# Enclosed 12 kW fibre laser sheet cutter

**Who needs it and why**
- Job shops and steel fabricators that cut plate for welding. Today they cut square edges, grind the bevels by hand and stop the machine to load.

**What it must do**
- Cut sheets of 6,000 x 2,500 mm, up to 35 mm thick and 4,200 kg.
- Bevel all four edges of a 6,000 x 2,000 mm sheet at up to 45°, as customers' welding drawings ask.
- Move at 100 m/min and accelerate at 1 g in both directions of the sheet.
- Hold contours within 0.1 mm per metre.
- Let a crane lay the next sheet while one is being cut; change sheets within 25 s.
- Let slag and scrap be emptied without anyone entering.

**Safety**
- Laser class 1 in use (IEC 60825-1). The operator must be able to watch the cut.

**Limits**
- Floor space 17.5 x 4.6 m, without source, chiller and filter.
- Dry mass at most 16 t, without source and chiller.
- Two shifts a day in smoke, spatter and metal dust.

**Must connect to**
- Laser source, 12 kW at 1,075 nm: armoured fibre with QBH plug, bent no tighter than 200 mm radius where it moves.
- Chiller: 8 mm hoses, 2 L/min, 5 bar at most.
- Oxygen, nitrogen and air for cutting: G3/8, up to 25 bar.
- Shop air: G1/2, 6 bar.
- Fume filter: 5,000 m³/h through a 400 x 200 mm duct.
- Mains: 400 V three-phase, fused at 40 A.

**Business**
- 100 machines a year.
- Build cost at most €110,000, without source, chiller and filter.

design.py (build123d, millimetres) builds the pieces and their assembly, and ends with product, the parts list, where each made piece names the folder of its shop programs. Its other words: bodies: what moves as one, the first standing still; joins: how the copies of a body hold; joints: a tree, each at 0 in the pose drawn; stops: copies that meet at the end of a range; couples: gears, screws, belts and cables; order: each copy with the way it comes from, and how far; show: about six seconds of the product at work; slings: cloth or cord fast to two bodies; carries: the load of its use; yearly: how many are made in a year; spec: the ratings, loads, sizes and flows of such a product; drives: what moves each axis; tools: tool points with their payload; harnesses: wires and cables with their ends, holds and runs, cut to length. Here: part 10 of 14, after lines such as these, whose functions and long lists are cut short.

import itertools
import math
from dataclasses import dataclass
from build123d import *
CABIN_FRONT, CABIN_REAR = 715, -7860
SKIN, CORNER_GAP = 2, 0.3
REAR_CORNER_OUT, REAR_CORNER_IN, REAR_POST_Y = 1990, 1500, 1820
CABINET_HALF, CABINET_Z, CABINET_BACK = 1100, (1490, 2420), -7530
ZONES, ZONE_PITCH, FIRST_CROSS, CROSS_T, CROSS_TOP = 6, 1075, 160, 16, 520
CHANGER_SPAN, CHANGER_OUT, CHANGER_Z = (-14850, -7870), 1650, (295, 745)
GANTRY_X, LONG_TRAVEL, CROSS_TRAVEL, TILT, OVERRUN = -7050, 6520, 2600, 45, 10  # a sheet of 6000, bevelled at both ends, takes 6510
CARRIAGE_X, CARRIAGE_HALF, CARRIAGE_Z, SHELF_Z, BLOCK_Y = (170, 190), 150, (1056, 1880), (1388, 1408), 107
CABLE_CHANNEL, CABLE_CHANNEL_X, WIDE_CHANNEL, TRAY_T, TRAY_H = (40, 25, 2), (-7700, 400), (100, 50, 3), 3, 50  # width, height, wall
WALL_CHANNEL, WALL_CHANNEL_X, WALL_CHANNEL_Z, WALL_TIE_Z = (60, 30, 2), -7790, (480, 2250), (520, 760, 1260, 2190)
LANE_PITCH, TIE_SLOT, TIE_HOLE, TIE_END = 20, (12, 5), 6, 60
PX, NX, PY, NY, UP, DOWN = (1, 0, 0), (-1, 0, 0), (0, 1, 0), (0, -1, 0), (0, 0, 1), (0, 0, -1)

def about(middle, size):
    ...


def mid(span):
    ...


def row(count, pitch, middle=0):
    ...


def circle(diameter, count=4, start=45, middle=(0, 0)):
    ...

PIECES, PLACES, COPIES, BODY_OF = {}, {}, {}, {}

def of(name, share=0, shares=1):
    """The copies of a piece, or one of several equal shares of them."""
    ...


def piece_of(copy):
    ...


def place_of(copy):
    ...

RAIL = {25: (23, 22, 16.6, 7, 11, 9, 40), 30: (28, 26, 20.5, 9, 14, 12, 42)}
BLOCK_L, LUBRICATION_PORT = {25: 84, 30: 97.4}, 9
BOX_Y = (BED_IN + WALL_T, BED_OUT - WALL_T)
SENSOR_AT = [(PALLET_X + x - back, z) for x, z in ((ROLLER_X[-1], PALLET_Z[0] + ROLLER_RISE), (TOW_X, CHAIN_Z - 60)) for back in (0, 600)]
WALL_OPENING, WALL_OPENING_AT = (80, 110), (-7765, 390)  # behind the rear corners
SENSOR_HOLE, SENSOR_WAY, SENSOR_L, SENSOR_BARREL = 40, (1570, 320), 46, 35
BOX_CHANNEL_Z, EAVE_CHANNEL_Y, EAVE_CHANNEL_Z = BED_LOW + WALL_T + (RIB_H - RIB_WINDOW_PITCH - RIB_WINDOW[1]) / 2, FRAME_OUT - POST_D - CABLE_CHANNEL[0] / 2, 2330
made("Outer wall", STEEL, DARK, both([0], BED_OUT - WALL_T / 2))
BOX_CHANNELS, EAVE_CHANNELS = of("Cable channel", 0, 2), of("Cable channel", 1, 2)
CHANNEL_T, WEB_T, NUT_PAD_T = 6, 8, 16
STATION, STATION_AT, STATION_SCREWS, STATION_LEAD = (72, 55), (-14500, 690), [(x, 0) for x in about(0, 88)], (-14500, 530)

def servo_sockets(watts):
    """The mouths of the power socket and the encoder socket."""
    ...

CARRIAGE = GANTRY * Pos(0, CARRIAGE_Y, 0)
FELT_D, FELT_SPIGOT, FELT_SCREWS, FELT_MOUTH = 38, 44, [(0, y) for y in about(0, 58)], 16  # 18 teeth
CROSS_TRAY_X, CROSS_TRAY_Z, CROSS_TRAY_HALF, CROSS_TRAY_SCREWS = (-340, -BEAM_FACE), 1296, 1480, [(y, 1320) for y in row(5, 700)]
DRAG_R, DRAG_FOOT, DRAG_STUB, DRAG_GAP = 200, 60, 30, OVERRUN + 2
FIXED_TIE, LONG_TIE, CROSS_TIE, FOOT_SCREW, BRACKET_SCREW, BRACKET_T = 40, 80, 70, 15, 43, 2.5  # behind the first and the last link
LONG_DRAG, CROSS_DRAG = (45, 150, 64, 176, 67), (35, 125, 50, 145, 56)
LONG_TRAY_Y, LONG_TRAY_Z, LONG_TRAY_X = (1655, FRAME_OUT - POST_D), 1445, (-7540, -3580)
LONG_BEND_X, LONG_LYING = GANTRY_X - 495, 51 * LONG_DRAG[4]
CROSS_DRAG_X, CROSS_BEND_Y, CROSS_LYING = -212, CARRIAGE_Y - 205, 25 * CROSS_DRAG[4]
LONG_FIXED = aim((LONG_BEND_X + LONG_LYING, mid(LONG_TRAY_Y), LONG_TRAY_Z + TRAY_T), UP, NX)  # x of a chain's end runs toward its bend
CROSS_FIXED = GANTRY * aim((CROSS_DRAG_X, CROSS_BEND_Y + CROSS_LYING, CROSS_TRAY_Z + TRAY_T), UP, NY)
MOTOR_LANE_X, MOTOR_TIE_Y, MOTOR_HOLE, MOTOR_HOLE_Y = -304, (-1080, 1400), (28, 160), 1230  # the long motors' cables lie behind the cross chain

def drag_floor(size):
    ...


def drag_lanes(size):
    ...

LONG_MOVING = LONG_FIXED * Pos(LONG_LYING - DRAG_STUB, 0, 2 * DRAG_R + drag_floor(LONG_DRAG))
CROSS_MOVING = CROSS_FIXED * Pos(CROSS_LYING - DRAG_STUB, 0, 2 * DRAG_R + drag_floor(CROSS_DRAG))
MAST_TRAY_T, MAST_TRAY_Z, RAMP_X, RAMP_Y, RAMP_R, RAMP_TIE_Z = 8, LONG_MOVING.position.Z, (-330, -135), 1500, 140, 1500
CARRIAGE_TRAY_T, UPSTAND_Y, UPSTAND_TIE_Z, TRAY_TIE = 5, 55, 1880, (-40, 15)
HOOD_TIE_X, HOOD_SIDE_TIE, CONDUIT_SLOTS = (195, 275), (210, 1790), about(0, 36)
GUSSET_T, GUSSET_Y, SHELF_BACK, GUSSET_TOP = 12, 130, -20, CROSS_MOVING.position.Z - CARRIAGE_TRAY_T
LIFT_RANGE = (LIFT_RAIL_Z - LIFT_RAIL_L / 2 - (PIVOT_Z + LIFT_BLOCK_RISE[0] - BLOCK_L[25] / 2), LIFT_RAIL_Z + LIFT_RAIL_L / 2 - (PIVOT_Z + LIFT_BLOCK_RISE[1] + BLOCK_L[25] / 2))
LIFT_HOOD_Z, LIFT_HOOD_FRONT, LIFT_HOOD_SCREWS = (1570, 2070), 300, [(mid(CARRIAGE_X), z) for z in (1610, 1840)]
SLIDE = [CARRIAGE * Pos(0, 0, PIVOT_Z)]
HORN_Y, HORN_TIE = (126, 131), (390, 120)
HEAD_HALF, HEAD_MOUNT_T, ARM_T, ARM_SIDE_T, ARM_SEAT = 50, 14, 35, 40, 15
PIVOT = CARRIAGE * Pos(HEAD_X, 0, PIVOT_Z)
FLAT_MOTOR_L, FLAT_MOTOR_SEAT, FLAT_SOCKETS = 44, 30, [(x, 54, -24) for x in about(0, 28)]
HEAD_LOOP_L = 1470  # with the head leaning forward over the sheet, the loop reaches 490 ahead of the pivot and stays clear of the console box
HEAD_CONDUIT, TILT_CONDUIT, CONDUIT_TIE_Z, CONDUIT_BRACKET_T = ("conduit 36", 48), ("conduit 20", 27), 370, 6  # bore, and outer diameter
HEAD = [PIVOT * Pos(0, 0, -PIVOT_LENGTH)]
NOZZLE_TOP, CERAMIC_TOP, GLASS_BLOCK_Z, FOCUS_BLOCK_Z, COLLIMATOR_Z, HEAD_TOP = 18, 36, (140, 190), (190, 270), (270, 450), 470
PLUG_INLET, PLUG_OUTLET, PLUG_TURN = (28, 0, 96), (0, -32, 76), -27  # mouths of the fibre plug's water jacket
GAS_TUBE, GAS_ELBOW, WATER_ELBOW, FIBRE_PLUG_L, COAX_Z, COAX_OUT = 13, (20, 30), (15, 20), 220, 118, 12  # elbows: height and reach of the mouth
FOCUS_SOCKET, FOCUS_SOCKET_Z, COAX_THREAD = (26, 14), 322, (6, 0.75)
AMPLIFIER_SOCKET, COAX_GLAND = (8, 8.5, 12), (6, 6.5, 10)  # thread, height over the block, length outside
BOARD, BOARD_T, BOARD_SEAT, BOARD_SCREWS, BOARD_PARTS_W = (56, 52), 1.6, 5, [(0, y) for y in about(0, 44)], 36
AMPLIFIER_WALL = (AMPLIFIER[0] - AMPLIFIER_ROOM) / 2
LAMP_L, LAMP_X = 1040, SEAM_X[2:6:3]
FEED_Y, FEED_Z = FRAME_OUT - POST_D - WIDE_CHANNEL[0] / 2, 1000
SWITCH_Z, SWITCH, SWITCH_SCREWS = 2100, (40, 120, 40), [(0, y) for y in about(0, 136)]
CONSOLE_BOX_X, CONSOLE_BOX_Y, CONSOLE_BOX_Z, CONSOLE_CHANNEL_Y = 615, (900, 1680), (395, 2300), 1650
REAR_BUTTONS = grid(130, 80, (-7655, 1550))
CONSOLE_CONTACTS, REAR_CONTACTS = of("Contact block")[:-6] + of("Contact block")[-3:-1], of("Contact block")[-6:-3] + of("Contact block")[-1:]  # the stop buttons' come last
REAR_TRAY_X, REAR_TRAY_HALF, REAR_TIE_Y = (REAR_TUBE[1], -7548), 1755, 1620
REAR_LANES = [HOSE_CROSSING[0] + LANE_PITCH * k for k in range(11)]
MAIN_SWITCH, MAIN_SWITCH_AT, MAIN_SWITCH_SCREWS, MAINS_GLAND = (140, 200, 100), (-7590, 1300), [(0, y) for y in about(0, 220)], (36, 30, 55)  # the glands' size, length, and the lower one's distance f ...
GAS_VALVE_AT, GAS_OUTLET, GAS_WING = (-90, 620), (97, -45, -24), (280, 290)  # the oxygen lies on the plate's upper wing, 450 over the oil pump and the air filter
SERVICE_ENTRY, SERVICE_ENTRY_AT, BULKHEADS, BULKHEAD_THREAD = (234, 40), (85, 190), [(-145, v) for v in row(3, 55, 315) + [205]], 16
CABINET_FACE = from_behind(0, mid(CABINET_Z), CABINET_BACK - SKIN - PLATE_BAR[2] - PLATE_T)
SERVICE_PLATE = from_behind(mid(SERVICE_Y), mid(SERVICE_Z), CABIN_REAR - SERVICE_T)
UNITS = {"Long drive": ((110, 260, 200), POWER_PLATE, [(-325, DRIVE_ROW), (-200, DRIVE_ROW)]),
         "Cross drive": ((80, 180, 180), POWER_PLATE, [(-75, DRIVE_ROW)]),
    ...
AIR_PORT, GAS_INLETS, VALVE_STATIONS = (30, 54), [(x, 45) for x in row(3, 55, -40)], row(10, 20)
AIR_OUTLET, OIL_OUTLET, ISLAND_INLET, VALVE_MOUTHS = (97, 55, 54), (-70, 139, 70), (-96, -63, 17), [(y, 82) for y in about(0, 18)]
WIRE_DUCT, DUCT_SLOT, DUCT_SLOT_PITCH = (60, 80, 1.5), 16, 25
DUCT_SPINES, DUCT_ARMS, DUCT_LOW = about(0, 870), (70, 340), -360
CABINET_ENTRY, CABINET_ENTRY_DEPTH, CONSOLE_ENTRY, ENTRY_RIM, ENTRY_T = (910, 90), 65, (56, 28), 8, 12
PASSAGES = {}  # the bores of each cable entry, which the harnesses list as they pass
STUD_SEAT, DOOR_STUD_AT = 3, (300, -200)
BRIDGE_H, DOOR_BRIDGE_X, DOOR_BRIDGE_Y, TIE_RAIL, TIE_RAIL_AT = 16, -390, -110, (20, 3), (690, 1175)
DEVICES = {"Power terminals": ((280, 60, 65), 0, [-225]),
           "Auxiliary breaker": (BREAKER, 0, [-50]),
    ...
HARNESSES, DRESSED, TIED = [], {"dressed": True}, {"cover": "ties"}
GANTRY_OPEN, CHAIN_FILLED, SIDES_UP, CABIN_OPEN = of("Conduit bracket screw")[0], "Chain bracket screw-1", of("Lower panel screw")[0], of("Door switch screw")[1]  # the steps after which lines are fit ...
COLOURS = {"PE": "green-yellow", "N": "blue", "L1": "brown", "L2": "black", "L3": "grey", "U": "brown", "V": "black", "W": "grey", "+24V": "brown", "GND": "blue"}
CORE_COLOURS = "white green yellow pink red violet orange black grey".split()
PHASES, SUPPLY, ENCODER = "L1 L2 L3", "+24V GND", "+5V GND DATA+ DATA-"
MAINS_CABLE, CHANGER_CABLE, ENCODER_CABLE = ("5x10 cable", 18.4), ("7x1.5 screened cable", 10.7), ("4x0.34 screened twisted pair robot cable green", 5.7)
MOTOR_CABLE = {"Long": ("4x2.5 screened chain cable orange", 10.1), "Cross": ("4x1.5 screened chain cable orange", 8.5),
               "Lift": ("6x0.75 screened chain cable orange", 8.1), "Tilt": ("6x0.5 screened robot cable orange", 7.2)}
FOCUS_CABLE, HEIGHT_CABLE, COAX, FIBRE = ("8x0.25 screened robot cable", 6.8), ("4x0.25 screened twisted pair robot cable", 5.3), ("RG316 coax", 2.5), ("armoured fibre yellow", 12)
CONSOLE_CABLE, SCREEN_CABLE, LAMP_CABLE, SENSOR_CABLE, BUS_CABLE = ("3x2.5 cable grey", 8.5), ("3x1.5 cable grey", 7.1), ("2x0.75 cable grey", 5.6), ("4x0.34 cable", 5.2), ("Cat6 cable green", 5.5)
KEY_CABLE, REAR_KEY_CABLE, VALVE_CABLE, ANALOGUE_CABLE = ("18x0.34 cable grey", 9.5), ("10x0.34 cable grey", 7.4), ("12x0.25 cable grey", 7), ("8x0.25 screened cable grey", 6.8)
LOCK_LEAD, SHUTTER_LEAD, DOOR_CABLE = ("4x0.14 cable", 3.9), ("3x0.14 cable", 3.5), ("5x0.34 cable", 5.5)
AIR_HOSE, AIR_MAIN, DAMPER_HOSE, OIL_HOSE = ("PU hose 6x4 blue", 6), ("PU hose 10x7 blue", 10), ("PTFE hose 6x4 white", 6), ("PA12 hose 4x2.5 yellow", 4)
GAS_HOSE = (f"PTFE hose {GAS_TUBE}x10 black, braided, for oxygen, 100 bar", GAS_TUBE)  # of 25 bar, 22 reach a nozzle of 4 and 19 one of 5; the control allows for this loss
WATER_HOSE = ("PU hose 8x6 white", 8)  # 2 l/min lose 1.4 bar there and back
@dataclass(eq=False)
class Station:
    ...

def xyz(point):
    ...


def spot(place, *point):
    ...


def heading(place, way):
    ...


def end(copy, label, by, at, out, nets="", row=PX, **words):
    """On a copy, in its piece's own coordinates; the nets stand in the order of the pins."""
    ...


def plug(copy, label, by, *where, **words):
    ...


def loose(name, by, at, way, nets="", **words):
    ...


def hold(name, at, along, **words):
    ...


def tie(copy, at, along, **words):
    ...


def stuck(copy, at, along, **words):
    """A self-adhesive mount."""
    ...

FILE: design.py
def through(entry, point, d):
    """A bore of a cable entry, in line with this point."""
    place = PLACES[entry][0]
    bore = tuple(xyz(spot(place.inverse(), *point))[:2])
    PASSAGES.setdefault(entry, []).append((bore, d))
    return hold("entry", spot(place, *bore, ENTRY_T / 3), heading(place, UP), by=f"{entry}-1")


def inside(copy):
    return {"in": copy}


def bundle(*kinds):
    """Its diameter."""
    sizes = sorted(d for _, d in kinds)
    return sizes[0] if len(sizes) == 1 else round(max(1.2 * math.hypot(*sizes), sum(sizes[-2:])) + 0.05, 1)


def packed(k, across=2, pitch=10):
    """The place of one of several lines that lie side by side and in layers: across, up."""
    return (k % across - (across - 1) / 2) * pitch, (k // across + 0.5) * pitch + 0.2


def run(first, points, last, length=None, slack=1, **words):
    """Laid in a channel or dressed, it is as long as its points say; else it hangs in a fair curve."""
    if length is None and not words.keys() & {"in", "dressed"}:
        line = [first.at, *points, last.at]
        ways = [station.way * (sign if "out" in station.words or "board" in station.words else math.copysign(1, station.way.dot(step)))
                for station, sign, step in ((first, 1, line[1] - line[0]), (last, -1, line[-1] - line[-2]))]
        length = Edge.make_spline(line, ways).length + slack
    return {"via": [first.name, math.ceil(length or 0), *map(xyz, points), last.name], **words}


def cable(kind, way, *amps):
    """Its cores join the pins of like nets at its two ends; those past the given currents carry signals."""
    return {"kind": kind, "way": way, "amps": amps}


def wires(size, way, amps=0.1):
    """Each net goes on from end to end of those that have it."""
    return {"size": size, "way": way, "amps": amps}


def cable_words(kind, way, amps):
    first, last, spare = way[0], way[-1], itertools.cycle(CORE_COLOURS)
    cores = [[net, str(pin), str(last.nets.index(net) + 1), COLOURS.get(net) or next(spare), current]
             for pin, (net, current) in enumerate(itertools.zip_longest(first.nets, amps, fillvalue=0.1), 1) if net in last.nets and net != "-"]
    return {"kind": kind[0], "d": kind[1], "from": first.name, "to": last.name, **({"cores": cores} if cores else {})}


def wire_words(size, way, amps):
    pins = {}
    for station in way:
        for pin, net in enumerate(getattr(station, "nets", None) or (), 1):
            pins.setdefault(net, []).append(f"{station.name}.{pin}")
    return [[net, *pair, f"{size} mm2 {COLOURS.get(net, 'white')}", 0 if net == "PE" else amps] for net in pins for pair in itertools.pairwise(pins[net])]


def harness(name, *lines, after=CABIN_OPEN):
    stations, runs = list(dict.fromkeys(item for line in lines for item in line["way"] if isinstance(item, Station))), {}
    holds = [station for station in stations if station.nets is None]
    for number, station in enumerate(holds, 1):
        station.name += f" {number}"
    for first, *rest in (line["way"] for line in lines):
        points, words = [], {}
        for item in rest:
            if isinstance(item, Station):
                runs.setdefault(frozenset((first, item)), run(first, points, item, **words))
                first, points, words = item, [], {}
            elif isinstance(item, dict):
                words |= item
            else:
                points.append(Vector(item))
    HARNESSES.append({"name": name, "after": after, "ends": {station.name: station.words for station in stations if station not in holds}, "holds": {station.name: station.words for station in holds},
                      "runs": list(runs.values()), "cables": [cable_words(**line) for line in lines if "kind" in line], "wires": [wire for line in lines if "size" in line for wire in wire_words(**line)]})


# ---- Ways in the cabinet

TOP, BOTTOM, TIERS, SECOND_ROW = 1, -1, (35, 20, 50, 65), 95  # the terminals' distances from the plate
ARM_Z = [mid(CABINET_Z) + y for y in DUCT_ARMS]
DUCT_LANES = itertools.cycle((0, 14, 7, 20))


def terminals(copy, label, side, nets, x=0, tier=0, pitch=3.5):
    height = (UNITS | DEVICES)[piece_of(copy)][0][1]
    return end(copy, label, "ferrule", (x, side * height / 2, TIERS[tier]), (0, side, 0), nets, pitch=pitch)

def gate(station):
    """Where the wires from a terminal turn into their duct."""
    z = min((z for z in ARM_Z if (z - station.at.Z) * station.way.Z > 0), key=lambda z: abs(z - station.at.Z))
    return Vector(station.at.X, station.at.Y, z + station.way.Z * next(DUCT_LANES))

def spine(y):
    """The upright duct nearest to y."""
    return min((spot(plate, x, 0, 0).Y for plate in PLACES["Wire duct"] for x in DUCT_SPINES), key=lambda place: abs(place - y))


def duct_at(y):
    return inside(of("Wire duct")[y > 0])


def ducted(*stations):
    way = [stations[0]]
    for first, last in itertools.pairwise(stations):
        a, b = gate(first), gate(last)
        y = spine((a.Y + b.Y) / 2) + 2 * next(DUCT_LANES) - 20
        round_about = [(a.X, y, a.Z), (b.X, y, b.Z)] if abs(a.Z - b.Z) > WIRE_DUCT[0] else []
        way += [duct_at(a.Y + b.Y), a, *round_about, b, last]
    return way


def entry_under(point, d):
    return through("Power entry" if point.Y > 0 else "Control entry", point, d)


def out_of_cabinet(station, d, depth=None):
    """Straight down through the floor; from an upper rail by the nearest upright duct, at this distance from the plate."""
    if depth is None:
        return [station, entry_under(station.at, d)]
    turn = gate(station)
    corner = Vector(CABINET_FACE.position.X - depth, spine(turn.Y), turn.Z)
    return [station, duct_at(turn.Y), turn, corner, entry_under(corner, d)]


# ---- Ways along the rear wall

TRAY_FLOOR, IN_TRAY = FEED_Z + TRAY_T, inside("Rear tray-1")


def down_to_tray(station, d, lane, k=None, depth=None):
    """The k-th line of a bundle, or a single one, from its terminals into its lane of the rear tray."""
    way, (aside, up) = out_of_cabinet(station, d, depth), (0, d / 2 + 0.2) if k is None else packed(k)
    x, y, z = way[-1].at
    return [*way, IN_TRAY, (x, y, z - 50), (REAR_LANES[lane] + aside, y, TRAY_FLOOR + 130), (REAR_LANES[lane] + aside, y, TRAY_FLOOR + up)]


def tray_tie(side, lane, d):
    return tie("Rear tray-1", (REAR_LANES[lane], side * REAR_TIE_Y, TRAY_FLOOR + d / 2), PY)


def channel_tie(copy, x, d, aside=0):
    place = place_of(copy)
    return tie(copy, spot(place, x, aside, CABLE_CHANNEL[2] + d / 2), heading(place, PX))


def wall_tie(side, lane, level, d):
    return channel_tie(of("Wall channel")[side > 0], WALL_TIE_Z[level] - WALL_CHANNEL_Z[0], d, side * row(2, LANE_PITCH)[lane])


def in_corner(side):
    return inside(of("Wall channel")[side > 0])


def round_corner(first, d):
    """From the rear tray over the flange of a corner's channel, and along that to its first tie."""
    (x, y, z), level, front = first.at, TRAY_FLOOR + d / 2 + 0.2, WALL_CHANNEL_X + WALL_CHANNEL[1] + d
    return [(front, math.copysign(REAR_TRAY_HALF + 50, y), level), (front, y, level), (x, y, level + math.copysign(170, z - level)), first]


def to_eave(side, lane, d):
    """From the top tie of a corner forward into the eave's channel."""
    top, z = wall_tie(side, lane, 3, d), EAVE_CHANNEL_Z + CABLE_CHANNEL[2] + d / 2 + 0.2
    return [top, inside(EAVE_CHANNELS[side > 0]), (top.at.X, top.at.Y, z - 60), (CABLE_CHANNEL_X[0] - 60, side * EAVE_CHANNEL_Y, z)]


def into_bed(side, lane, d, channel_copy):
    """From the lowest tie of a corner toward the outer wall's opening."""
    low = wall_tie(side, lane, 0, d)
    return [low, inside(channel_copy), (low.at.X, low.at.Y, WALL_OPENING_AT[1])]


def service_entry(x, d):
    return through("Service entry", spot(SERVICE_PLATE, x, SERVICE_ENTRY_AT[1], 0), d)


def up_to_wall(station, lane, d):
    """From a lane of the rear tray to a station in the service plate."""
    x, (_, y, z) = REAR_LANES[lane], station.at
    return [(x, min(y, REAR_TRAY_HALF) - 150, TRAY_FLOOR + d / 2 + 0.2), (x, y, z), station]


def from_hall(name, entry, x, d, nets=""):
    """Over the floor and up to the service plate."""
    floor = loose(name, "open", (x, REAR_CORNER_OUT + 700, d / 2), NY, nets)
    return [floor, (x, REAR_CORNER_OUT + 250, 150), (x, REAR_CORNER_OUT - 50, 800), entry.ahead(180) + Vector(0, 40, -20), entry]


def earth(number, out, **words):
    return end(f"Earth stud-{number}", "ring", "ring M6", (0, 0, STUD_SEAT), out, "PE", UP, **words)


# ---- Mains

def power_terminals(label, side, nets, x, pitch=6):
    return terminals("Power terminals-1", label, side, nets, x - DUCT_SLOT_PITCH, pitch=pitch)


def poles(copy, side, tier=0, nets=PHASES):
    return terminals(copy, f"{'top' if side == TOP else 'bottom'} {tier + 1}", side, nets, tier=tier, pitch=17.5)


def mains_harness():
    d, lines, rest = MAINS_CABLE[1], power_terminals("mains", BOTTOM, PHASES, -100, 10), power_terminals("mains return", BOTTOM, "N PE", -75, 10)
    x, y, nets, (_, gland, off) = lines.at.X, spine(lines.at.Y), f"{PHASES} N PE", MAINS_GLAND
    jacket = loose("mains jacket", "strip", (x, y, ARM_Z[0] - 200), UP, nets)
    feed, load = end("Main switch-1", "feed", "screw", (0, -MAIN_SWITCH[1] / 2 - gland, off), NY, nets, pitch=3), end("Main switch-1", "load", "screw", (0, 0, -gland), DOWN, nets, pitch=3)
    floor, hall = entry_under(jacket.at, d), loose("hall supply", "open", (feed.at.X, REAR_CORNER_OUT + 500, d / 2), NY, nets)
    harness("Hall supply", cable(MAINS_CABLE, [hall, (feed.at.X, feed.at.Y + 50, 250), feed], 25, 25, 25, 10, 0))
    harness("Mains", cable(MAINS_CABLE, [load, floor.ahead(190) + Vector(0, 220, 0), floor, jacket], 25, 25, 25, 10, 0),
            *[wires(10, [jacket, duct_at(y), (x, y, ARM_Z[0] - drop), (x, station.at.Y, ARM_Z[0] - drop), station], amps) for station, drop, amps in ((lines, 0, 25), (rest, 15, 10))])


def door_loom(side, d):
    """Up the outer duct to the cabinet's roof, and from there hanging down to the door."""
    first, last = of("Tie bridge", side > 0, 2)
    roof, leaf = tie(first, spot(place_of(first), 0, 0, BRIDGE_H + d / 2), NX), tie(last, spot(place_of(last), 0, 0, BRIDGE_H + d / 2), DOWN)
    return [roof, {"cover": "spiral", "slack": 55}, roof.ahead(90) + Vector(0, -side * 20, -100), leaf]


def to_door(station, loom):
    turn, (_, y, z) = gate(station), loom[0].at
    return [station, duct_at(y), turn, (turn.X, y, turn.Z), (turn.X, y, z), *loom]


def door_earth(number, loom):
    stud, leaf = earth(number, NY), loom[-1]
    return [DRESSED, leaf.ahead(35), (stud.at.X, stud.at.Y, leaf.at.Z - 45), stud]


def door_harnesses():
    loom = door_loom(1, 7)
    harness("Door earth", wires(6, [*to_door(power_terminals("door earth", TOP, "PE", -75), loom), *door_earth(3, loom)]))
    loom, cooler = door_loom(-1, 11), end("Cooler-1", "mains", "pluggable 5.08 3", (70, -150, 20), DOWN, "L2 N PE")
    harness("Cooler",
            wires(1.5, [*to_door(power_terminals("cooler", TOP, "L2 N PE", 100), loom), DRESSED, loom[-1].ahead(20), cooler.ahead(35) + Vector(0, -60, 0), cooler.ahead(35), cooler], 3),
            wires(6, [*to_door(power_terminals("cooler door earth", TOP, "PE", 25), loom), *door_earth(2, loom)]))


def earth_harnesses():
    inner, stud = power_terminals("cabinet earth", TOP, "PE", -50), earth(1, NY)
    turn = gate(inner)
    harness("Cabinet earth", wires(10, [inner, duct_at(1), turn, (turn.X, spine(1) - 45, turn.Z), (stud.at.X - 5, stud.at.Y, turn.Z), stud]))
    harness("Console earth", wires(2.5, ducted(power_terminals("console earth", TOP, "PE", 0), field("console", "PE", TOP))))
    d, stud = 6.1, earth(4, NY, after=SIDES_UP)
    harness("Bed earth", wires(10, [*down_to_tray(power_terminals("bed earth", BOTTOM, "PE", -50), d, 1, depth=TIERS[3]), (stud.at.X, stud.at.Y + 12, TRAY_FLOOR + d), stud.ahead(30), stud]))


def drive_mains(copy, nets):
    return terminals(copy, "mains", TOP, nets, tier=1, pitch=7.5)


def power_harnesses():
    links = [(("Contactor-1", TOP, 0), ("Auxiliary breaker-1", TOP, 0)), (("Contactor-1", BOTTOM, 2), ("Contactor-2", BOTTOM, 2)), (("Contactor-2", TOP, 0), ("Breaker-1", TOP, 0)),
             (("Breaker-1", TOP, 1), ("Breaker-2", TOP, 1)), (("Breaker-2", TOP, 0), ("Breaker-3", TOP, 0))]
    for first, last in links:
        harness(f"{last[0]} feed", wires(10, ducted(poles(*first), poles(*last)), 25))
    harness("Contactor-1 feed", wires(10, ducted(power_terminals("to contactor", TOP, PHASES, -100, 10), poles("Contactor-1", TOP, 2)), 25))
    for name, breaker, drives, x, amps in (("Long drives", 1, of("Long drive"), -25, 11), ("Cross and changer drives", 2, ["Changer drive-1", "Cross drive-1"], 0, 9)):
        harness(f"{name} mains", wires(2.5, ducted(poles(f"Breaker-{breaker}", BOTTOM), *[drive_mains(copy, PHASES) for copy in drives]), amps))
        for copy, way in zip(drives, about(x, 10)):  # each has its own earth terminal, and 10 mm2 for its leakage current
            harness(f"{copy} earth", wires(10, ducted(power_terminals(f"earth of {copy}", BOTTOM, "PE", way), terminals(copy, "earth", TOP, "PE", 20, tier=3))))
    for copy, phase, pole, x in zip(("Lift drive-1", "Tilt drive-1", "Tilt drive-2"), PHASES.split(), row(3, 20), (25, 50, 100)):
        harness(f"{copy} mains", wires(2.5, ducted(terminals("Breaker-3", phase, BOTTOM, phase, pole), drive_mains(copy, f"{phase} N PE"), power_terminals(f"return {phase}", BOTTOM, "N PE", x)), 6))
    harness("Auxiliary mains", wires(1.5, ducted(poles("Auxiliary breaker-1", BOTTOM), power_terminals("auxiliary", BOTTOM, "L1 L2", 75)), 3))
    harness("Power supply mains", wires(1.5, ducted(power_terminals("power supply", TOP, "PE N L1", 75), terminals("Power supply-1", "mains", TOP, "L1 N PE", pitch=7.5)), 3))


# ---- Control: the field's cables end under the signal terminals, where 24 V is bridged and fused; their signals go on from above

DRIVES = ["Changer drive-1", "Tilt drive-2", "Tilt drive-1", "Lift drive-1", "Cross drive-1", "Long drive-2", "Long drive-1"]
KEYS, VALVES = [f"KEY{k + 1}" for k in range(len(PLACES["Push button"]) - 2)], " ".join(f"Y{k + 1}" for k in range(len(VALVE_STATIONS) - 2))
CONSOLE_KEYS, REAR_KEYS, SHUTTER_VALVE = " ".join(KEYS[:-2]), " ".join(KEYS[-2:]), "RAISE LOWER RELEASE"
# Two channels, through the four stop buttons in series
CONSOLE_STOP_NETS, REAR_STOP_NETS, END_STOP_NETS = "S11 LINK1 S21 LINK2", "LINK1 LINK3 LINK2 LINK4", "LINK3 S12 LINK4 S22"
CONSOLE_STOPS = ["S11 INNER1 S21 INNER2", "INNER1 LINK1 INNER2 LINK2"]
DOOR_NETS, SHUTTER_NETS, BARRIER_NETS = "OSSD1 OSSD2 MAGNET", "SHUT1 SHUT2", "CLEAR1 CLEAR2"
DRAWER_NETS = [f"HOME{k + 1}A HOME{k + 1}B" for k in range(ZONES)]  # each sensor passes both channels on to the next
SERVO_STOP, CHANGER_STOP = "STO1 STO2 HALT1", "STO3 STO4 HALT2"
GAS_NETS, LASER_NETS = "O2 N2 AIR SET BAR", "ENABLE GATE POWER READY ALARM"
PISTON_NETS = {"shutter 2": "OPEN", "lock 1": "HELD1 FREE1", "lock 2": "HELD2 FREE2"}
FIELD_X = {"console": -350, "keys": -300, "cabin reset": -275, "door": -250, "pallet 1": -225, "pallet 2": -200, "pallet 3": -175, "pallet 4": -150, "far lamps": -125, "shutter 1": -100, "valves": -75,
           "shutter 2": -50, "gas": -25, "oil": 0, "barrier": 25, "laser": 50, "end stop": 75, "feed": 100, "changer": 125, "drives": 150, "drawers": 175, "logic": 200, "lock 1": 225, "lock 2": 250,
           "near lamps": 275, "rear keys": 325, "changer reset": 350}


def field(group, nets, side=BOTTOM, tier=0):
    return terminals("Signal terminals-1", f"{group} {'inside' if side == TOP else 'field'} {tier + 1}", side, nets, FIELD_X[group], tier, 2.6)


def control_harnesses():
    def module(copy, side, x, nets, tier=0):
        return terminals(copy, nets.split()[0].lower(), side, nets, x, tier)

    def link(name, group, nets, copy, x, tier=0, side=BOTTOM, deck=0):
        harness(name, wires(0.5, ducted(field(group, nets, TOP, deck), module(copy, side, x, nets, tier))))

    safety = "Safety controller-1"
    logic = ["Height controller-1", "IO module-2", "IO module-1", safety]
    harness("24 V feed", wires(4, ducted(terminals("Power supply-1", "out", BOTTOM, SUPPLY, pitch=7.5), terminals("Signal terminals-1", "feed", TOP, SUPPLY, FIELD_X["feed"], pitch=7.5)), 16))
    harness("24 V logic", wires(0.75, ducted(field("logic", SUPPLY, TOP), *[module(copy, TOP, 0, SUPPLY, 1) for copy in logic]), 4))
    changer, *servo_drives = [terminals(copy, "control", TOP, f"{SUPPLY} {SERVO_STOP if k else CHANGER_STOP}", tier=3) for k, copy in enumerate(DRIVES)]
    harness("Drives control", wires(0.75, ducted(field("drives", f"{SUPPLY} {SERVO_STOP}", TOP), *servo_drives), 4))
    harness("Changer control", wires(0.75, ducted(field("changer", f"{SUPPLY} {CHANGER_STOP}", TOP), changer), 1))
    link("Torque off", "drives", SERVO_STOP, safety, 50, 1, deck=1)
    link("Changer torque off", "changer", CHANGER_STOP, safety, 50, deck=1)
    link("Door interlock", "door", DOOR_NETS, safety, -50)
    link("Shutter interlock", "shutter 1", SHUTTER_NETS, safety, -25)
    link("Shutter valve", "valves", SHUTTER_VALVE, safety, -25, 1, deck=1)
    link("Drawer interlock", "drawers", DRAWER_NETS[-1], safety, -25, 2)
    link("Barrier interlock", "barrier", BARRIER_NETS, safety, 25)
    link("Laser interlock", "laser", "LOCK1 LOCK2", safety, 25, 2, deck=1)
    link("Cabin reset", "cabin reset", "RESET1", safety, -50, 2)
    link("Changer reset", "changer reset", "RESET2", safety, 50, 2)
    harness("Stop circuit", wires(0.5, ducted(module(safety, BOTTOM, 0, "S11 S21", 1), field("keys", CONSOLE_STOP_NETS, TOP, 1), field("rear keys", REAR_STOP_NETS, TOP, 1),
                                              field("end stop", END_STOP_NETS, TOP, 1), module(safety, BOTTOM, 0, "S12 S22", 2))))
    harness("Contactor coils", wires(0.75, ducted(module(safety, TOP, -50, "COIL2 GND S33", 3), module("Contactor-2", TOP, 0, "COIL2 GND S33 MIRROR", 3),
                                                  module("Contactor-1", TOP, 0, "COIL1 GND MIRROR S34", 3), module(safety, TOP, -50, "COIL1 S34", 2)), 0.5))
    link("Console inputs", "keys", CONSOLE_KEYS, "IO module-1", -50, side=TOP)
    link("Rear inputs", "rear keys", REAR_KEYS, "IO module-1", 50, side=TOP)
    for k in range(len(SENSOR_AT)):
        link(f"Pallet input {k + 1}", f"pallet {k + 1}", f"PALLET{k + 1}", "IO module-1", 25 * k - 25)
    for k, (group, nets) in enumerate(PISTON_NETS.items()):
        link(f"{group.capitalize()} input", group, nets, "IO module-1", 25 * k - 25, 1)
    link("Valve outputs", "valves", VALVES, "IO module-2", -50)
    link("Gas outputs", "gas", GAS_NETS, "IO module-2", 0)
    link("Oil outputs", "oil", "PUMP LEVEL", "IO module-2", 25)
    link("Laser outputs", "laser", LASER_NETS, "IO module-2", 50)
    harness("Lamp outputs", wires(0.75, ducted(field("far lamps", "LIGHT2", TOP, 1), module("IO module-2", BOTTOM, -25, "LIGHT1 LIGHT2", 1), field("near lamps", "LIGHT1", TOP, 1)), 2))


def bus_port(copy, label):
    """On the face of a module or a drive: in above, out below."""
    _, height, depth = (UNITS | DEVICES)[piece_of(copy)][0]
    y, z = (height / 3.5, depth - 8) if piece_of(copy) in UNITS else (12, depth)
    return end(copy, f"bus {label}", "RJ45", (0, y if label == "in" else -y * (piece_of(copy) in DEVICES), z), UP, row=PY, keyed="marked sleeve")


def bus_harnesses():
    for row_of_units in (["Safety controller-1", "IO module-1", "IO module-2", "Height controller-1"], DRIVES):
        for first, last in itertools.pairwise(row_of_units):
            a, b = bus_port(first, "out"), bus_port(last, "in")
            harness(f"Bus to {last}", cable(BUS_CABLE, [a, (min(a.at.X, b.at.X) - 40, (a.at.Y + b.at.Y) / 2, (a.at.Z + b.at.Z) / 2), b]))
    ports = [end(copy, "bus link", "RJ45", (50, (UNITS | DEVICES)[piece_of(copy)][0][1] / 2, TIERS[0]), PY) for copy in ("Height controller-1", DRIVES[0])]
    harness("Bus to drives", cable(BUS_CABLE, ducted(*ports)))


# ---- Gantry: each harness keeps its lane through both drag chains

GANTRY_LANES = {"Tilt motors": (7, 37, 0), "Carriage motors": (8, 18, 2), "Head lines": (9, -6, 4), "Long motors": (10, -31, 6),
                "Oil lines": (6, -44, 5)}  # in the rear tray, across the feed channel, in the drag chains
FEED_TURN_X = LONG_TRAY_X[1] + 260


def chained(name, size, fixed, moving, tray, behind, lying, lane, d, **words):
    level = drag_floor(size) + d / 2
    return [tie(f"{name} drag chain-1", spot(fixed, -FIXED_TIE, lane, level), heading(fixed, PX)), spot(fixed, lying + DRAG_R, lane, level + DRAG_R),
            {"chain": True, "length": FIXED_TIE + lying + math.pi * DRAG_R + DRAG_STUB + behind - 1}, tie(tray, spot(moving, -behind, lane, d / 2), heading(moving, PX), **words)]


def feed_way(name, d):
    """From the feed channel's end up and back into the long tray."""
    _, aside, lane = GANTRY_LANES[name]
    y, (_, lane_y, high) = FEED_Y + aside, spot(LONG_FIXED, 0, drag_lanes(LONG_DRAG)[lane], drag_floor(LONG_DRAG) + d / 2)
    return [(FEED_TURN_X, y, TRAY_FLOOR + d / 2), (FEED_TURN_X, y, high), (LONG_TRAY_X[1] - 50, y, high), (LONG_FIXED.position.X + 150, lane_y, high), inside("Feed channel-1")]


def beam_way(name, d, x):
    """Through the long drag chain, which is filled on the bench, and over the mast's tray down to the cross tray."""
    chain, x = chained("Long", LONG_DRAG, LONG_FIXED, LONG_MOVING, "Mast tray-1", LONG_TIE, LONG_LYING, drag_lanes(LONG_DRAG)[GANTRY_LANES[name][2]], d, after=CHAIN_FILLED), GANTRY_X + x
    (_, y, z), back, ramp = chain[-1].at, RAMP_R + MAST_TRAY_T, tie("Mast tray-1", (x, RAMP_Y - d / 2, RAMP_TIE_Z), DOWN)
    over = circle(2 * back + d + 11, 12, 120, (RAMP_Y + back, MAST_TRAY_Z - back))[:3]
    line = [tuple(chain[-1].at), (x - 0.3 * (x - chain[-1].at.X - 70), y - 0.3 * (y - over[0][0]), z + 9), *[(x, *point) for point in over], tuple(ramp.at)]
    return [*chain, TIED, {"length": 20 + sum(map(math.dist, line, line[1:]))}, *line[1:-1], ramp]


def carriage_way(name, d):
    """On through the cross drag chain to the carriage tray's upstand."""
    lane = drag_lanes(CROSS_DRAG)[-1 - GANTRY_LANES[name][2]]
    beam, chain = beam_way(name, d, CROSS_DRAG_X + lane), chained("Cross", CROSS_DRAG, CROSS_FIXED, CROSS_MOVING, "Carriage tray-1", CROSS_TIE, CROSS_LYING, lane, d)
    upstand = tie("Carriage tray-1", spot(CARRIAGE, CROSS_DRAG_X + lane, UPSTAND_Y - d / 2, UPSTAND_TIE_Z), UP)
    x, floor = upstand.at.X, CROSS_TRAY_Z + TRAY_T + d / 2 + 0.2
    return [*beam, inside("Cross tray-1"), (x, beam[-1].at.Y, floor), (x, chain[0].at.Y + 160, floor), chain[0].ahead(-60), *chain, inside("Carriage tray-1"), (x, upstand.at.Y, chain[-1].at.Z), upstand]


def from_tray(name, d):
    lane, aside, _ = GANTRY_LANES[name]
    return [tray_tie(1, lane, d), (REAR_LANES[lane], FEED_Y + aside, TRAY_FLOOR + d / 2), *feed_way(name, d)]


def motor_lines(name, number, watts, amps, k, trunk, tail, motor=None, sockets=None):
    """A servo motor's power and encoder cables; tail gives the last points before a plug."""
    motor, drive, kind, lane = motor or f"{name} motor-{number}", f"{name} drive-{number}", MOTOR_CABLE[name], REAR_LANES.index(trunk[0].at.X)
    by, nets = ("M23 6", "U V PE - - W") if watts > 1000 else ("M17 7", "U V W PE BRAKE+ BRAKE-")
    power, encoder = (plug(motor, label, sort, at, PY, pins, after=GANTRY_OPEN) for label, sort, at, pins in zip(("power", "encoder"), (by, "M12 4"), sockets or servo_sockets(watts), (nets, ENCODER)))
    output = terminals(drive, "motor", BOTTOM, "U V W PE" if watts > 1000 else nets, pitch=6)
    feedback = plug(drive, "encoder", "D-sub 9", (0, -UNITS[f"{name} drive"][0][1] / 2, SECOND_ROW), NY, ENCODER, UP)
    return [cable(kind, [*down_to_tray(output, kind[1], lane, 2 * k + 1), *trunk, *tail(power), power], *3 * [amps], 0, *[0.4] * nets.count("BRAKE")),
            cable(ENCODER_CABLE, [*down_to_tray(feedback, ENCODER_CABLE[1], lane, 2 * k), *trunk, *tail(encoder), encoder])]


def motor_harnesses():
    def lane_tie(y, d):
        return tie("Cross tray-1", (GANTRY_X + MOTOR_LANE_X, y, CROSS_TRAY_Z + TRAY_T + d / 2), NY)

    def through_floor(side):
        return lambda socket: [(GANTRY_X + MOTOR_LANE_X, side * MOTOR_HOLE_Y + 30 * (side > 0), CROSS_TRAY_Z - 10), *[socket.ahead(140) - Vector(15, 0, 0)] * (side > 0)]

    pair = (MOTOR_CABLE["Long"], ENCODER_CABLE)
    name, d = "Long motors", bundle(*pair, *pair)
    trunk = [*from_tray(name, d), *beam_way(name, d, MOTOR_LANE_X), TIED, {"slack": 12}, lane_tie(MOTOR_TIE_Y[1], d)]
    harness(name, *motor_lines("Long", 1, 3000, 8, 1, [*trunk, inside("Cross tray-1"), lane_tie(MOTOR_TIE_Y[0], bundle(*pair))], through_floor(-1)),
            *motor_lines("Long", 2, 3000, 8, 0, trunk, through_floor(1)))

    name, d = "Carriage motors", bundle(MOTOR_CABLE["Cross"], MOTOR_CABLE["Lift"], ENCODER_CABLE, ENCODER_CABLE)
    trunk = [*from_tray(name, d), *carriage_way(name, d)[:-3]]
    onward = carriage_way(name, bundle(MOTOR_CABLE["Lift"], ENCODER_CABLE))[-3:]
    harness(name, *motor_lines("Cross", 1, 1500, 4, 1, trunk, lambda socket: [{"slack": 10}, (trunk[-1].at.X, socket.at.Y - 12, (trunk[-1].at.Z + socket.at.Z) / 2)]),
            *motor_lines("Lift", 1, 750, 5, 0, trunk + onward, lambda socket: [socket.ahead(190)]))

    name, d, (cover, outside) = "Tilt motors", bundle(*2 * [MOTOR_CABLE["Tilt"], ENCODER_CABLE]), TILT_CONDUIT
    deck = tie("Carriage tray-1", spot(CARRIAGE, *TRAY_TIE, GUSSET_TOP + CARRIAGE_TRAY_T + d / 2), PX)
    hood = tie("Lift hood-1", spot(CARRIAGE, HOOD_SIDE_TIE[0], CARRIAGE_HALF + SKIN + outside / 2, HOOD_SIDE_TIE[1]), UP)
    horn = tie("Slide horn-1", spot(SLIDE[0], HORN_TIE[0], HORN_Y[1] + outside / 2, HORN_TIE[1]), DOWN)
    rise, radius = 30 - LIFT_RANGE[0] / 2, (horn.at.X - hood.at.X) / 2  # a standing loop takes up the lift's travel
    trunk = [*from_tray(name, d), *carriage_way(name, d)[:-3], TIED, {"slack": 6}, deck, TIED, hood.at + Vector(-80, 0, -60), hood,
             {"cover": cover}, hood.ahead(rise), hood.ahead(rise + radius) + Vector(radius, 0, 0), (horn.at.X, horn.at.Y, hood.at.Z + rise), horn.ahead(-250), horn]
    harness(name, *motor_lines("Tilt", 1, 200, 1.6, 1, trunk, lambda socket: [socket.ahead(65) + Vector(10, 0, 35)]),
            *motor_lines("Tilt", 2, 200, 1.6, 0, trunk, lambda socket: [{"length": 500}, horn.ahead(190) + Vector(0, 70, 0), socket.ahead(110) + Vector(0, 60, -30)],
                         "Flat motor-1", FLAT_SOCKETS))


def head_harness():
    """Fibre, gas, water and both cables reach the head in one conduit, whose loop takes up the lift and both tilts."""
    name, (cover, outside) = "Head lines", HEAD_CONDUIT
    d, (lane, aside, _) = bundle(FIBRE, GAS_HOSE, WATER_HOSE, WATER_HOSE, FOCUS_CABLE, HEIGHT_CABLE), GANTRY_LANES[name]
    start, neck = tie("Feed channel-1", (LONG_TRAY_X[0] + TIE_END, FEED_Y + aside, TRAY_FLOOR + d / 2), PX, after=SIDES_UP), tie("Conduit bracket-1", spot(PIVOT, 0, 0, CONDUIT_TIE_Z), DOWN)
    back, front = (tie("Lift hood-1", spot(CARRIAGE, x, 0, LIFT_HOOD_Z[1] + outside / 2), PX) for x in HOOD_TIE_X)
    loop = [spot(PIVOT, x, 0, z) for x, z in ((-140, 850), (125, 1020), (310, 830), (130, 610))]
    trunk = [start, *feed_way(name, d), *carriage_way(name, d), TIED, back.ahead(-360) + Vector(0, 30, -65), back, {"cover": cover, "slack": 0}, front, {"cover": cover, "length": HEAD_LOOP_L}, *loop, neck]

    fibre_wall = service_entry(22, FIBRE[1])
    fibre_plug, outlet = end("Fibre socket-1", "fibre", "mould", (0, 0, FIBRE_PLUG_L), UP, drawn="Fibre plug-1"), end("Gas valve-1", "outlet", "fitting", GAS_OUTLET, DOWN)
    gas, *water = [end(copy, "mouth", "fitting", (mouth[1], 0, mouth[0]), PX, row=PY) for copy, mouth in zip(of("Gas elbow") + of("Water elbow"), (GAS_ELBOW, WATER_ELBOW, WATER_ELBOW))]
    jacket = end("Fibre plug-1", "water in", "fitting", PLUG_INLET, UP)
    focus = plug("Focus motor-1", "socket", "M12 8", (HEAD_HALF + FOCUS_SOCKET[0] / 2, 5 - HEAD_HALF, FOCUS_SOCKET_Z), NY, f"A+ A- B+ B- {SUPPLY} TRACK1 TRACK2")
    sensor = plug("Amplifier socket-1", "outside", "M8 4", (0, 0, AMPLIFIER_SOCKET[2]), UP, "+24V A GND B")

    def from_controller(kind, label, k, socket):
        way = down_to_tray(terminals("Height controller-1", label, BOTTOM, " ".join(socket.nets), 50 * k - 25, 2 * k), kind[1], lane, k, TIERS[2 * k])
        return [*way, (way[-1][0], start.at.Y, way[-1][2]), *trunk, neck.ahead(130) + Vector(30, -60, 0), socket.ahead(45) + Vector(-5, 0, 60), socket]

    harness(name, cable(FIBRE, [*from_hall("laser source", fibre_wall, CABIN_REAR - 450, FIBRE[1]), *trunk, {"slack": 0}, fibre_plug]),
            cable(GAS_HOSE, [outlet, outlet.ahead(95) + Vector(0, 25, -150), *trunk, gas.ahead(330), gas]),
            *[cable(WATER_HOSE, [end(coupling, "inside", "fitting", (0, 0, -24), DOWN), {"slack": 20}, *trunk, {"slack": 3}, elbow]) for coupling, elbow in zip(of("Water coupling"), (water[0], jacket))],
            cable(FOCUS_CABLE, from_controller(FOCUS_CABLE, "focus", 0, focus), *4 * [0.6]), cable(HEIGHT_CABLE, from_controller(HEIGHT_CABLE, "sensor", 1, sensor)))
    onward = end("Fibre plug-1", "water out", "fitting", PLUG_OUTLET, NY)
    harness("Head water link", cable(WATER_HOSE, [onward, water[1].ahead(onward.at.Z - water[1].at.Z - 50) + onward.way * 6, water[1]]))


def nozzle_harnesses():
    board, cone = PLACES["Amplifier board"][0], end("Coax socket-1", "outside", "SMA", (0, 0, COAX_OUT), UP)
    pads = Station("Amplifier J2", {"board": "Amplifier board-1", "ref": "J2", "out": xyz(heading(board, PX)), "after": "Amplifier board-1"}, spot(board, BOARD[0] / 2 - 5, 0, 3), heading(board, PX), [])
    mount = stuck("Focus block-1", spot(HEAD[0], 20, HEAD_HALF + COAX[1] / 2, FOCUS_BLOCK_Z[0] + 6), DOWN)
    gland = hold("gland", spot(PLACES["Coax gland"][0], 0, 0, 4), heading(board, PX), by="Coax gland-1", after="Amplifier board-1")
    harness("Nozzle signal", cable(COAX, [pads, DRESSED, gland, gland.ahead(24) + Vector(-20, 0, 0), mount, cone.ahead(12) + Vector(5, 0, 25), cone]))
    nets = f"{SUPPLY} A B"
    header = Station("Amplifier J1", {"board": "Amplifier board-1", "ref": "J1"}, spot(board, -BOARD[0] / 2 - 3, 0, 5), heading(board, NX), nets.split())
    cups = end("Amplifier socket-1", "inside", "solder", (0, 0, -AMPLIFIER_WALL), DOWN, nets, pitch=1.5)
    harness("Amplifier link", wires(0.14, [header, {"slack": 2}, cups]), after="Amplifier board-1")


def changer_harness():
    nets, d = "U V PE BRAKE+ BRAKE- W", CHANGER_CABLE[1]
    gland, motor = hold("gland", spot(PLACES["Gland"][0], 0, 0, 9), PX, by="Gland-1"), plug("Gear motor-1", "power", "M23 6", (115, 50, -110), PY, nets)
    low = wall_tie(-1, 1, 0, d)
    harness("Changer motor", cable(CHANGER_CABLE, [*down_to_tray(terminals("Changer drive-1", "motor", BOTTOM, "U V W PE BRAKE+ BRAKE-", pitch=7.5), d, 10),
                                                   (REAR_LANES[10], 150 - REAR_TIE_Y, TRAY_FLOOR + d / 2 + 0.2),
                                                   *round_corner(wall_tie(-1, 1, 1, d), d), in_corner(-1), low, gland.ahead(95) + Vector(0, 0, 80), gland, {"length": 780}, motor], 5, 5, 5, 0, 1, 1))


# ---- Console, buttons, lamps and sensors

def button_ends(contacts, keys, stop_nets):
    """Each button has a pair of cores, a stop button two."""
    return [end(copy, "terminals", "ferrule", (0, 0, -43), DOWN, nets, pitch=7, after=contacts[-1]) for copy, nets in zip(contacts, [f"{key}+ {key}" for key in keys.split()] + stop_nets)]


def console_harness():
    def computer_port(label, by, x, nets="", **words):
        return end("Computer-1", label, by, (x, UNITS["Computer"][0][1] / 2, 45), PY, nets, **words)

    def screen_port(label, by, y, nets=""):
        return end("Screen-1", label, by, (170, y, -45), DOWN, nets)

    def in_channel(x, z, off=10):
        return Vector(x, CONSOLE_CHANNEL_Y - off, z)

    def to_screen(socket, port):
        x, (_, y, z) = CONSOLE_BOX_X + 25, port.at
        return [socket, inside("Wall channel-3"), socket.ahead(45), in_channel(x, socket.ahead(45).Z, 20), in_channel(x, z, 20), (x, y, z), port]

    def to_console(station, kind, k, depth=None):
        entry = through("Console entry", spot(PLACES["Console entry"][0], 13 * k - 19, 0, 0), kind[1])
        return [*down_to_tray(station, kind[1], 4, k, depth), *trunk, entry.ahead(55) + Vector(-20, 90, 0), entry, inside("Wall channel-3")]

    def to_computer(way, socket):
        return [*way, in_channel(way[-2].at.X, socket.ahead(40).Z), socket.ahead(40), socket]

    def to_button(button):
        passed, behind = [station for station in ties if station.at.Y > button.at.Y + 10], button.ahead(abs(button.at.X - TIE_RAIL_AT[0]) + 18 * (button.at.Z < TIE_RAIL_AT[1]))
        return wires(0.34, [jacket, DRESSED, in_channel(jacket.at.X, level), in_channel(jacket.at.X, level, 50), in_channel(TIE_RAIL_AT[0], level, 50),
                            *[item for station in passed for item in (station, DRESSED)], (behind.X, behind.Y, level), behind, button])

    d, power, buttons = bundle(CONSOLE_CABLE, BUS_CABLE, KEY_CABLE, DOOR_CABLE), f"{SUPPLY} PE", button_ends(CONSOLE_CONTACTS, f"{CONSOLE_KEYS} RESET1", CONSOLE_STOPS)
    (top, *eave), nets, level = to_eave(1, 1, d), " ".join(net for button in buttons for net in button.nets if "INNER" not in net), TIE_RAIL_AT[1] + 4
    trunk = [tray_tie(1, 4, d), in_corner(1), (REAR_LANES[4], REAR_TIE_Y + 50, TRAY_FLOOR + d / 2 + 0.2), *round_corner(top, d), *eave,
             channel_tie(EAVE_CHANNELS[1], CABLE_CHANNEL_X[1] - CABLE_CHANNEL_X[0] - TIE_END, d)]
    supply, keys = computer_port("power", "ferrule", 60, power), to_console(field("keys", nets), KEY_CABLE, 2)
    jacket, ties = loose("key cable jacket", "strip", in_channel(keys[-2].at.X, level + 50), DOWN, nets), [tie("Tie rail-1", (TIE_RAIL_AT[0], y, level), NY) for y in row(3, -160, 1420) + [1040]]
    switch, thin = end("Door switch-1", "lead", "lead", (-SWITCH[0] / 2, 40, 10), NX, f"{SUPPLY} {DOOR_NETS}", PY), DOOR_CABLE[1]
    mounts = [stuck("Console box-1", (CONSOLE_BOX_X + 20, y, CONSOLE_BOX_Z[1] + thin / 2), NY) for y in row(3, -260, mid(CONSOLE_BOX_Y) - 90)]
    harness("Console",
            cable(CONSOLE_CABLE, to_computer(to_console(field("console", power), CONSOLE_CABLE, 0), supply), 4.5, 4.5, 0),
            cable(SCREEN_CABLE, to_screen(supply, screen_port("power", "pluggable 5.08 3", -280, power)), 2, 2, 0),
            cable(BUS_CABLE, to_computer(to_console(plug("Safety controller-1", "bus in", "RJ45", (50, 50, TIERS[0]), PY), BUS_CABLE, 1, TIERS[3]), computer_port("bus", "RJ45", 20, fitted_in_place=True))),
            cable(KEY_CABLE, [*keys, jacket]), *map(to_button, buttons), wires(0.34, [buttons[-2], *ties[-2:], buttons[-1]]),
            cable(DOOR_CABLE, [*down_to_tray(field("door", f"{SUPPLY} {DOOR_NETS}"), thin, 4, 3), *trunk, mounts[0].ahead(-200) + Vector(-50, 0, 20), *mounts,
                                 mounts[-1].ahead(50), mounts[-1].ahead(100) + Vector(0, 0, -50), switch.ahead(33) + Vector(0, 0, 40), switch], 0.6, 0.6))
    harness("Video", cable(("HDMI cable", 6), to_screen(computer_port("video", "HDMI", -20), screen_port("video", "HDMI", -240))))
    harness("Touch", cable(("USB cable", 4.5), to_screen(computer_port("touch", "USB-A", -60), screen_port("touch", "USB-B", -200))))


def rear_button_harness():
    d, buttons = REAR_KEY_CABLE[1], button_ends(REAR_CONTACTS, f"{REAR_KEYS} RESET2", [REAR_STOP_NETS])
    first, nets, level = wall_tie(-1, 1, 2, d), " ".join(net for button in buttons for net in button.nets), mid([z for _, z in REAR_BUTTONS])
    jacket = loose("rear key cable jacket", "strip", (first.at.X, first.at.Y, level - 40), UP, nets)
    harness("Rear buttons", cable(REAR_KEY_CABLE, [*down_to_tray(field("rear keys", nets), d, 2), *round_corner(first, d), in_corner(-1), jacket]),
            *[wires(0.34, [jacket, DRESSED, jacket.ahead(40), jacket.ahead(40) + Vector(35, 0, 0), (first.at.X + 45, behind.Y, level), (behind.X, behind.Y, level), behind,
                           button]) for button in buttons for behind in [button.ahead(18)]])

def lamp_harness(k, side):
    nets, d, channel_copy = f"LIGHT{k + 1} - GND -", LAMP_CABLE[1], EAVE_CHANNELS[k]
    front, rear = of("Lamp", k, 2)

    def to_socket(copy, way):
        socket = plug(copy, ("in", "through")[way > 0], "M12 4", (way * (LAMP_L / 2 - 20), 0, 18), (way, 0, 0), nets, PY)
        return [(socket.ahead(170).X, side * (EAVE_CHANNEL_Y - 13), EAVE_CHANNEL_Z + d), (socket.ahead(70).X, side * (EAVE_CHANNEL_Y - 13), socket.at.Z), socket.ahead(25), socket]

    group = f"{('near', 'far')[k]} lamps"
    harness(group.capitalize(), cable(LAMP_CABLE, [*down_to_tray(field(group, f"LIGHT{k + 1} GND"), d, 3), *round_corner(wall_tie(side, 0, 2, d), d), in_corner(side), *to_eave(side, 0, d),
                                                   *to_socket(rear, -1)], 2, 2))
    harness(f"{group.capitalize()} link", cable(LAMP_CABLE, [*to_socket(rear, 1)[::-1], inside(channel_copy), *to_socket(front, -1)], 1, 1))


def sensor_harness():
    thin, lines, level = SENSOR_CABLE[1], [], WALL_OPENING_AT[1]
    d = bundle(*(len(SENSOR_AT) + 1) * [SENSOR_CABLE])
    low, *onward = into_bed(1, 1, d, "Cable channel-2")
    trunk = [tray_tie(1, 2, d), in_corner(1), *round_corner(low, d), *onward]
    for k, copy in enumerate(of("Pallet sensor")):
        nets, y, z = f"{SUPPLY} PALLET{k + 1}", mid(BOX_Y) + packed(k, 4, 7)[0], BOX_CHANNEL_Z + thin
        socket = end(copy, "lead", "lead", (0, 0, -SENSOR_L), DOWN, nets)
        lines.append(cable(SENSOR_CABLE, [*down_to_tray(field(f"pallet {k + 1}", nets), thin, 2, k), *trunk, (REAR_LANES[1], y, level), (CABLE_CHANNEL_X[0] + TIE_END, y, z),
                                          (socket.at.X, y, z), (socket.at.X, y, socket.at.Z), socket]))
    station, (x, lead), (y, z) = plug("Stop station-1", "plug", "M12 4", (0, STATION[0] / 2, 30), PY, END_STOP_NETS), STATION_LEAD, SENSOR_WAY
    floor = CHANGER_Z[0] + CHANNEL_T + 3
    lines.append(cable(SENSOR_CABLE, [*down_to_tray(field("end stop", END_STOP_NETS), thin, 2, len(SENSOR_AT)), *trunk, inside("Far channel-1"), (REAR_LANES[1], BOX_Y[1] - 40, level), (REAR_LANES[1], y, z),
                                      (CHANGER_SPAN[1] - 40, y, z), (CHANGER_SPAN[1] - 140, y, floor), (x, y, floor), (x, y, lead), (x, station.at.Y, lead), station]))
    harness("Pallet sensors", *lines)


# ---- Service plate, oil and compressed air

def service_harnesses():
    units = [("Valve island", "valves", VALVE_CABLE, 188, plug("Valve island-1", "plug", "D-sub 15", (UNITS["Valve island"][0][0] / 2, 0, 17), PX, f"{VALVES} {SHUTTER_VALVE} GND", PY)),
             ("Regulator", "gas", ANALOGUE_CABLE, -18, plug("Gas valve-1", "plug", "M12 8", (97, 30, UNITS["Gas valve"][0][2]), UP, f"{SUPPLY} {GAS_NETS}")),
             ("Lubricator", "oil", SENSOR_CABLE, 130, plug("Lubricator-1", "plug", "M12 4", (18, UNITS["Lubricator"][0][1] / 2, 70), PY, "+24V PUMP GND LEVEL"))]
    for k, (name, group, kind, x, socket) in enumerate(units):
        wall = service_entry(x, kind[1])
        mounts = [stuck("Service plate-1", spot(SERVICE_PLATE, -100, v, kind[1] / 2), UP) for v in (340, 400)]
        bow = [[wall.ahead(50) + Vector(0, -25, 50), socket.ahead(45) + Vector(-15, 0, -50)],
               [spot(SERVICE_PLATE, -55, 215, 75), *mounts, spot(SERVICE_PLATE, -45, 530, 125), socket.ahead(50) - Vector(0, 0, 50)], []][k]
        harness(name, cable(kind, [*down_to_tray(field(group, " ".join(socket.nets)), kind[1], 5, k), *up_to_wall(wall, 5, kind[1]), *bow, socket]))
    socket = plug("Laser socket-1", "inside", "M12 8", (0, 0, -24), DOWN, f"{LASER_NETS} GND LOCK1 LOCK2")
    harness("Laser control", cable(ANALOGUE_CABLE, [*down_to_tray(field("laser", " ".join(socket.nets)), ANALOGUE_CABLE[1], 6), *up_to_wall(socket, 6, ANALOGUE_CABLE[1])]))
    socket = plug("Barrier socket-1", "inside", "M12 4", (0, 0, -24), DOWN, "+24V CLEAR1 GND CLEAR2")
    harness("Light barrier", cable(SENSOR_CABLE, [*down_to_tray(field("barrier", f"{SUPPLY} {BARRIER_NETS}"), SENSOR_CABLE[1], 5, 6), *up_to_wall(socket, 5, SENSOR_CABLE[1])], 0.5, 0.5))
    harness("Air main", cable(AIR_MAIN, [end("Air unit-1", "outlet", "fitting", AIR_OUTLET, PY), end("Valve island-1", "inlet", "fitting", ISLAND_INLET, NY)]))


def oil_point(copy, size, toward):
    """The metering fitting in a block's end face."""
    end_x = math.copysign(1, spot(place_of(copy).inverse(), *toward).X)
    return end(copy, "oil", "fitting", (end_x * BLOCK_L[size] / 2, 0, RAIL[size][6] - LUBRICATION_PORT), (end_x, 0, 0), row=PY, after=copy)


def felt_point(copy):
    return end(copy, "oil", "fitting", (0, 0, FELT_MOUTH), UP, after=copy)
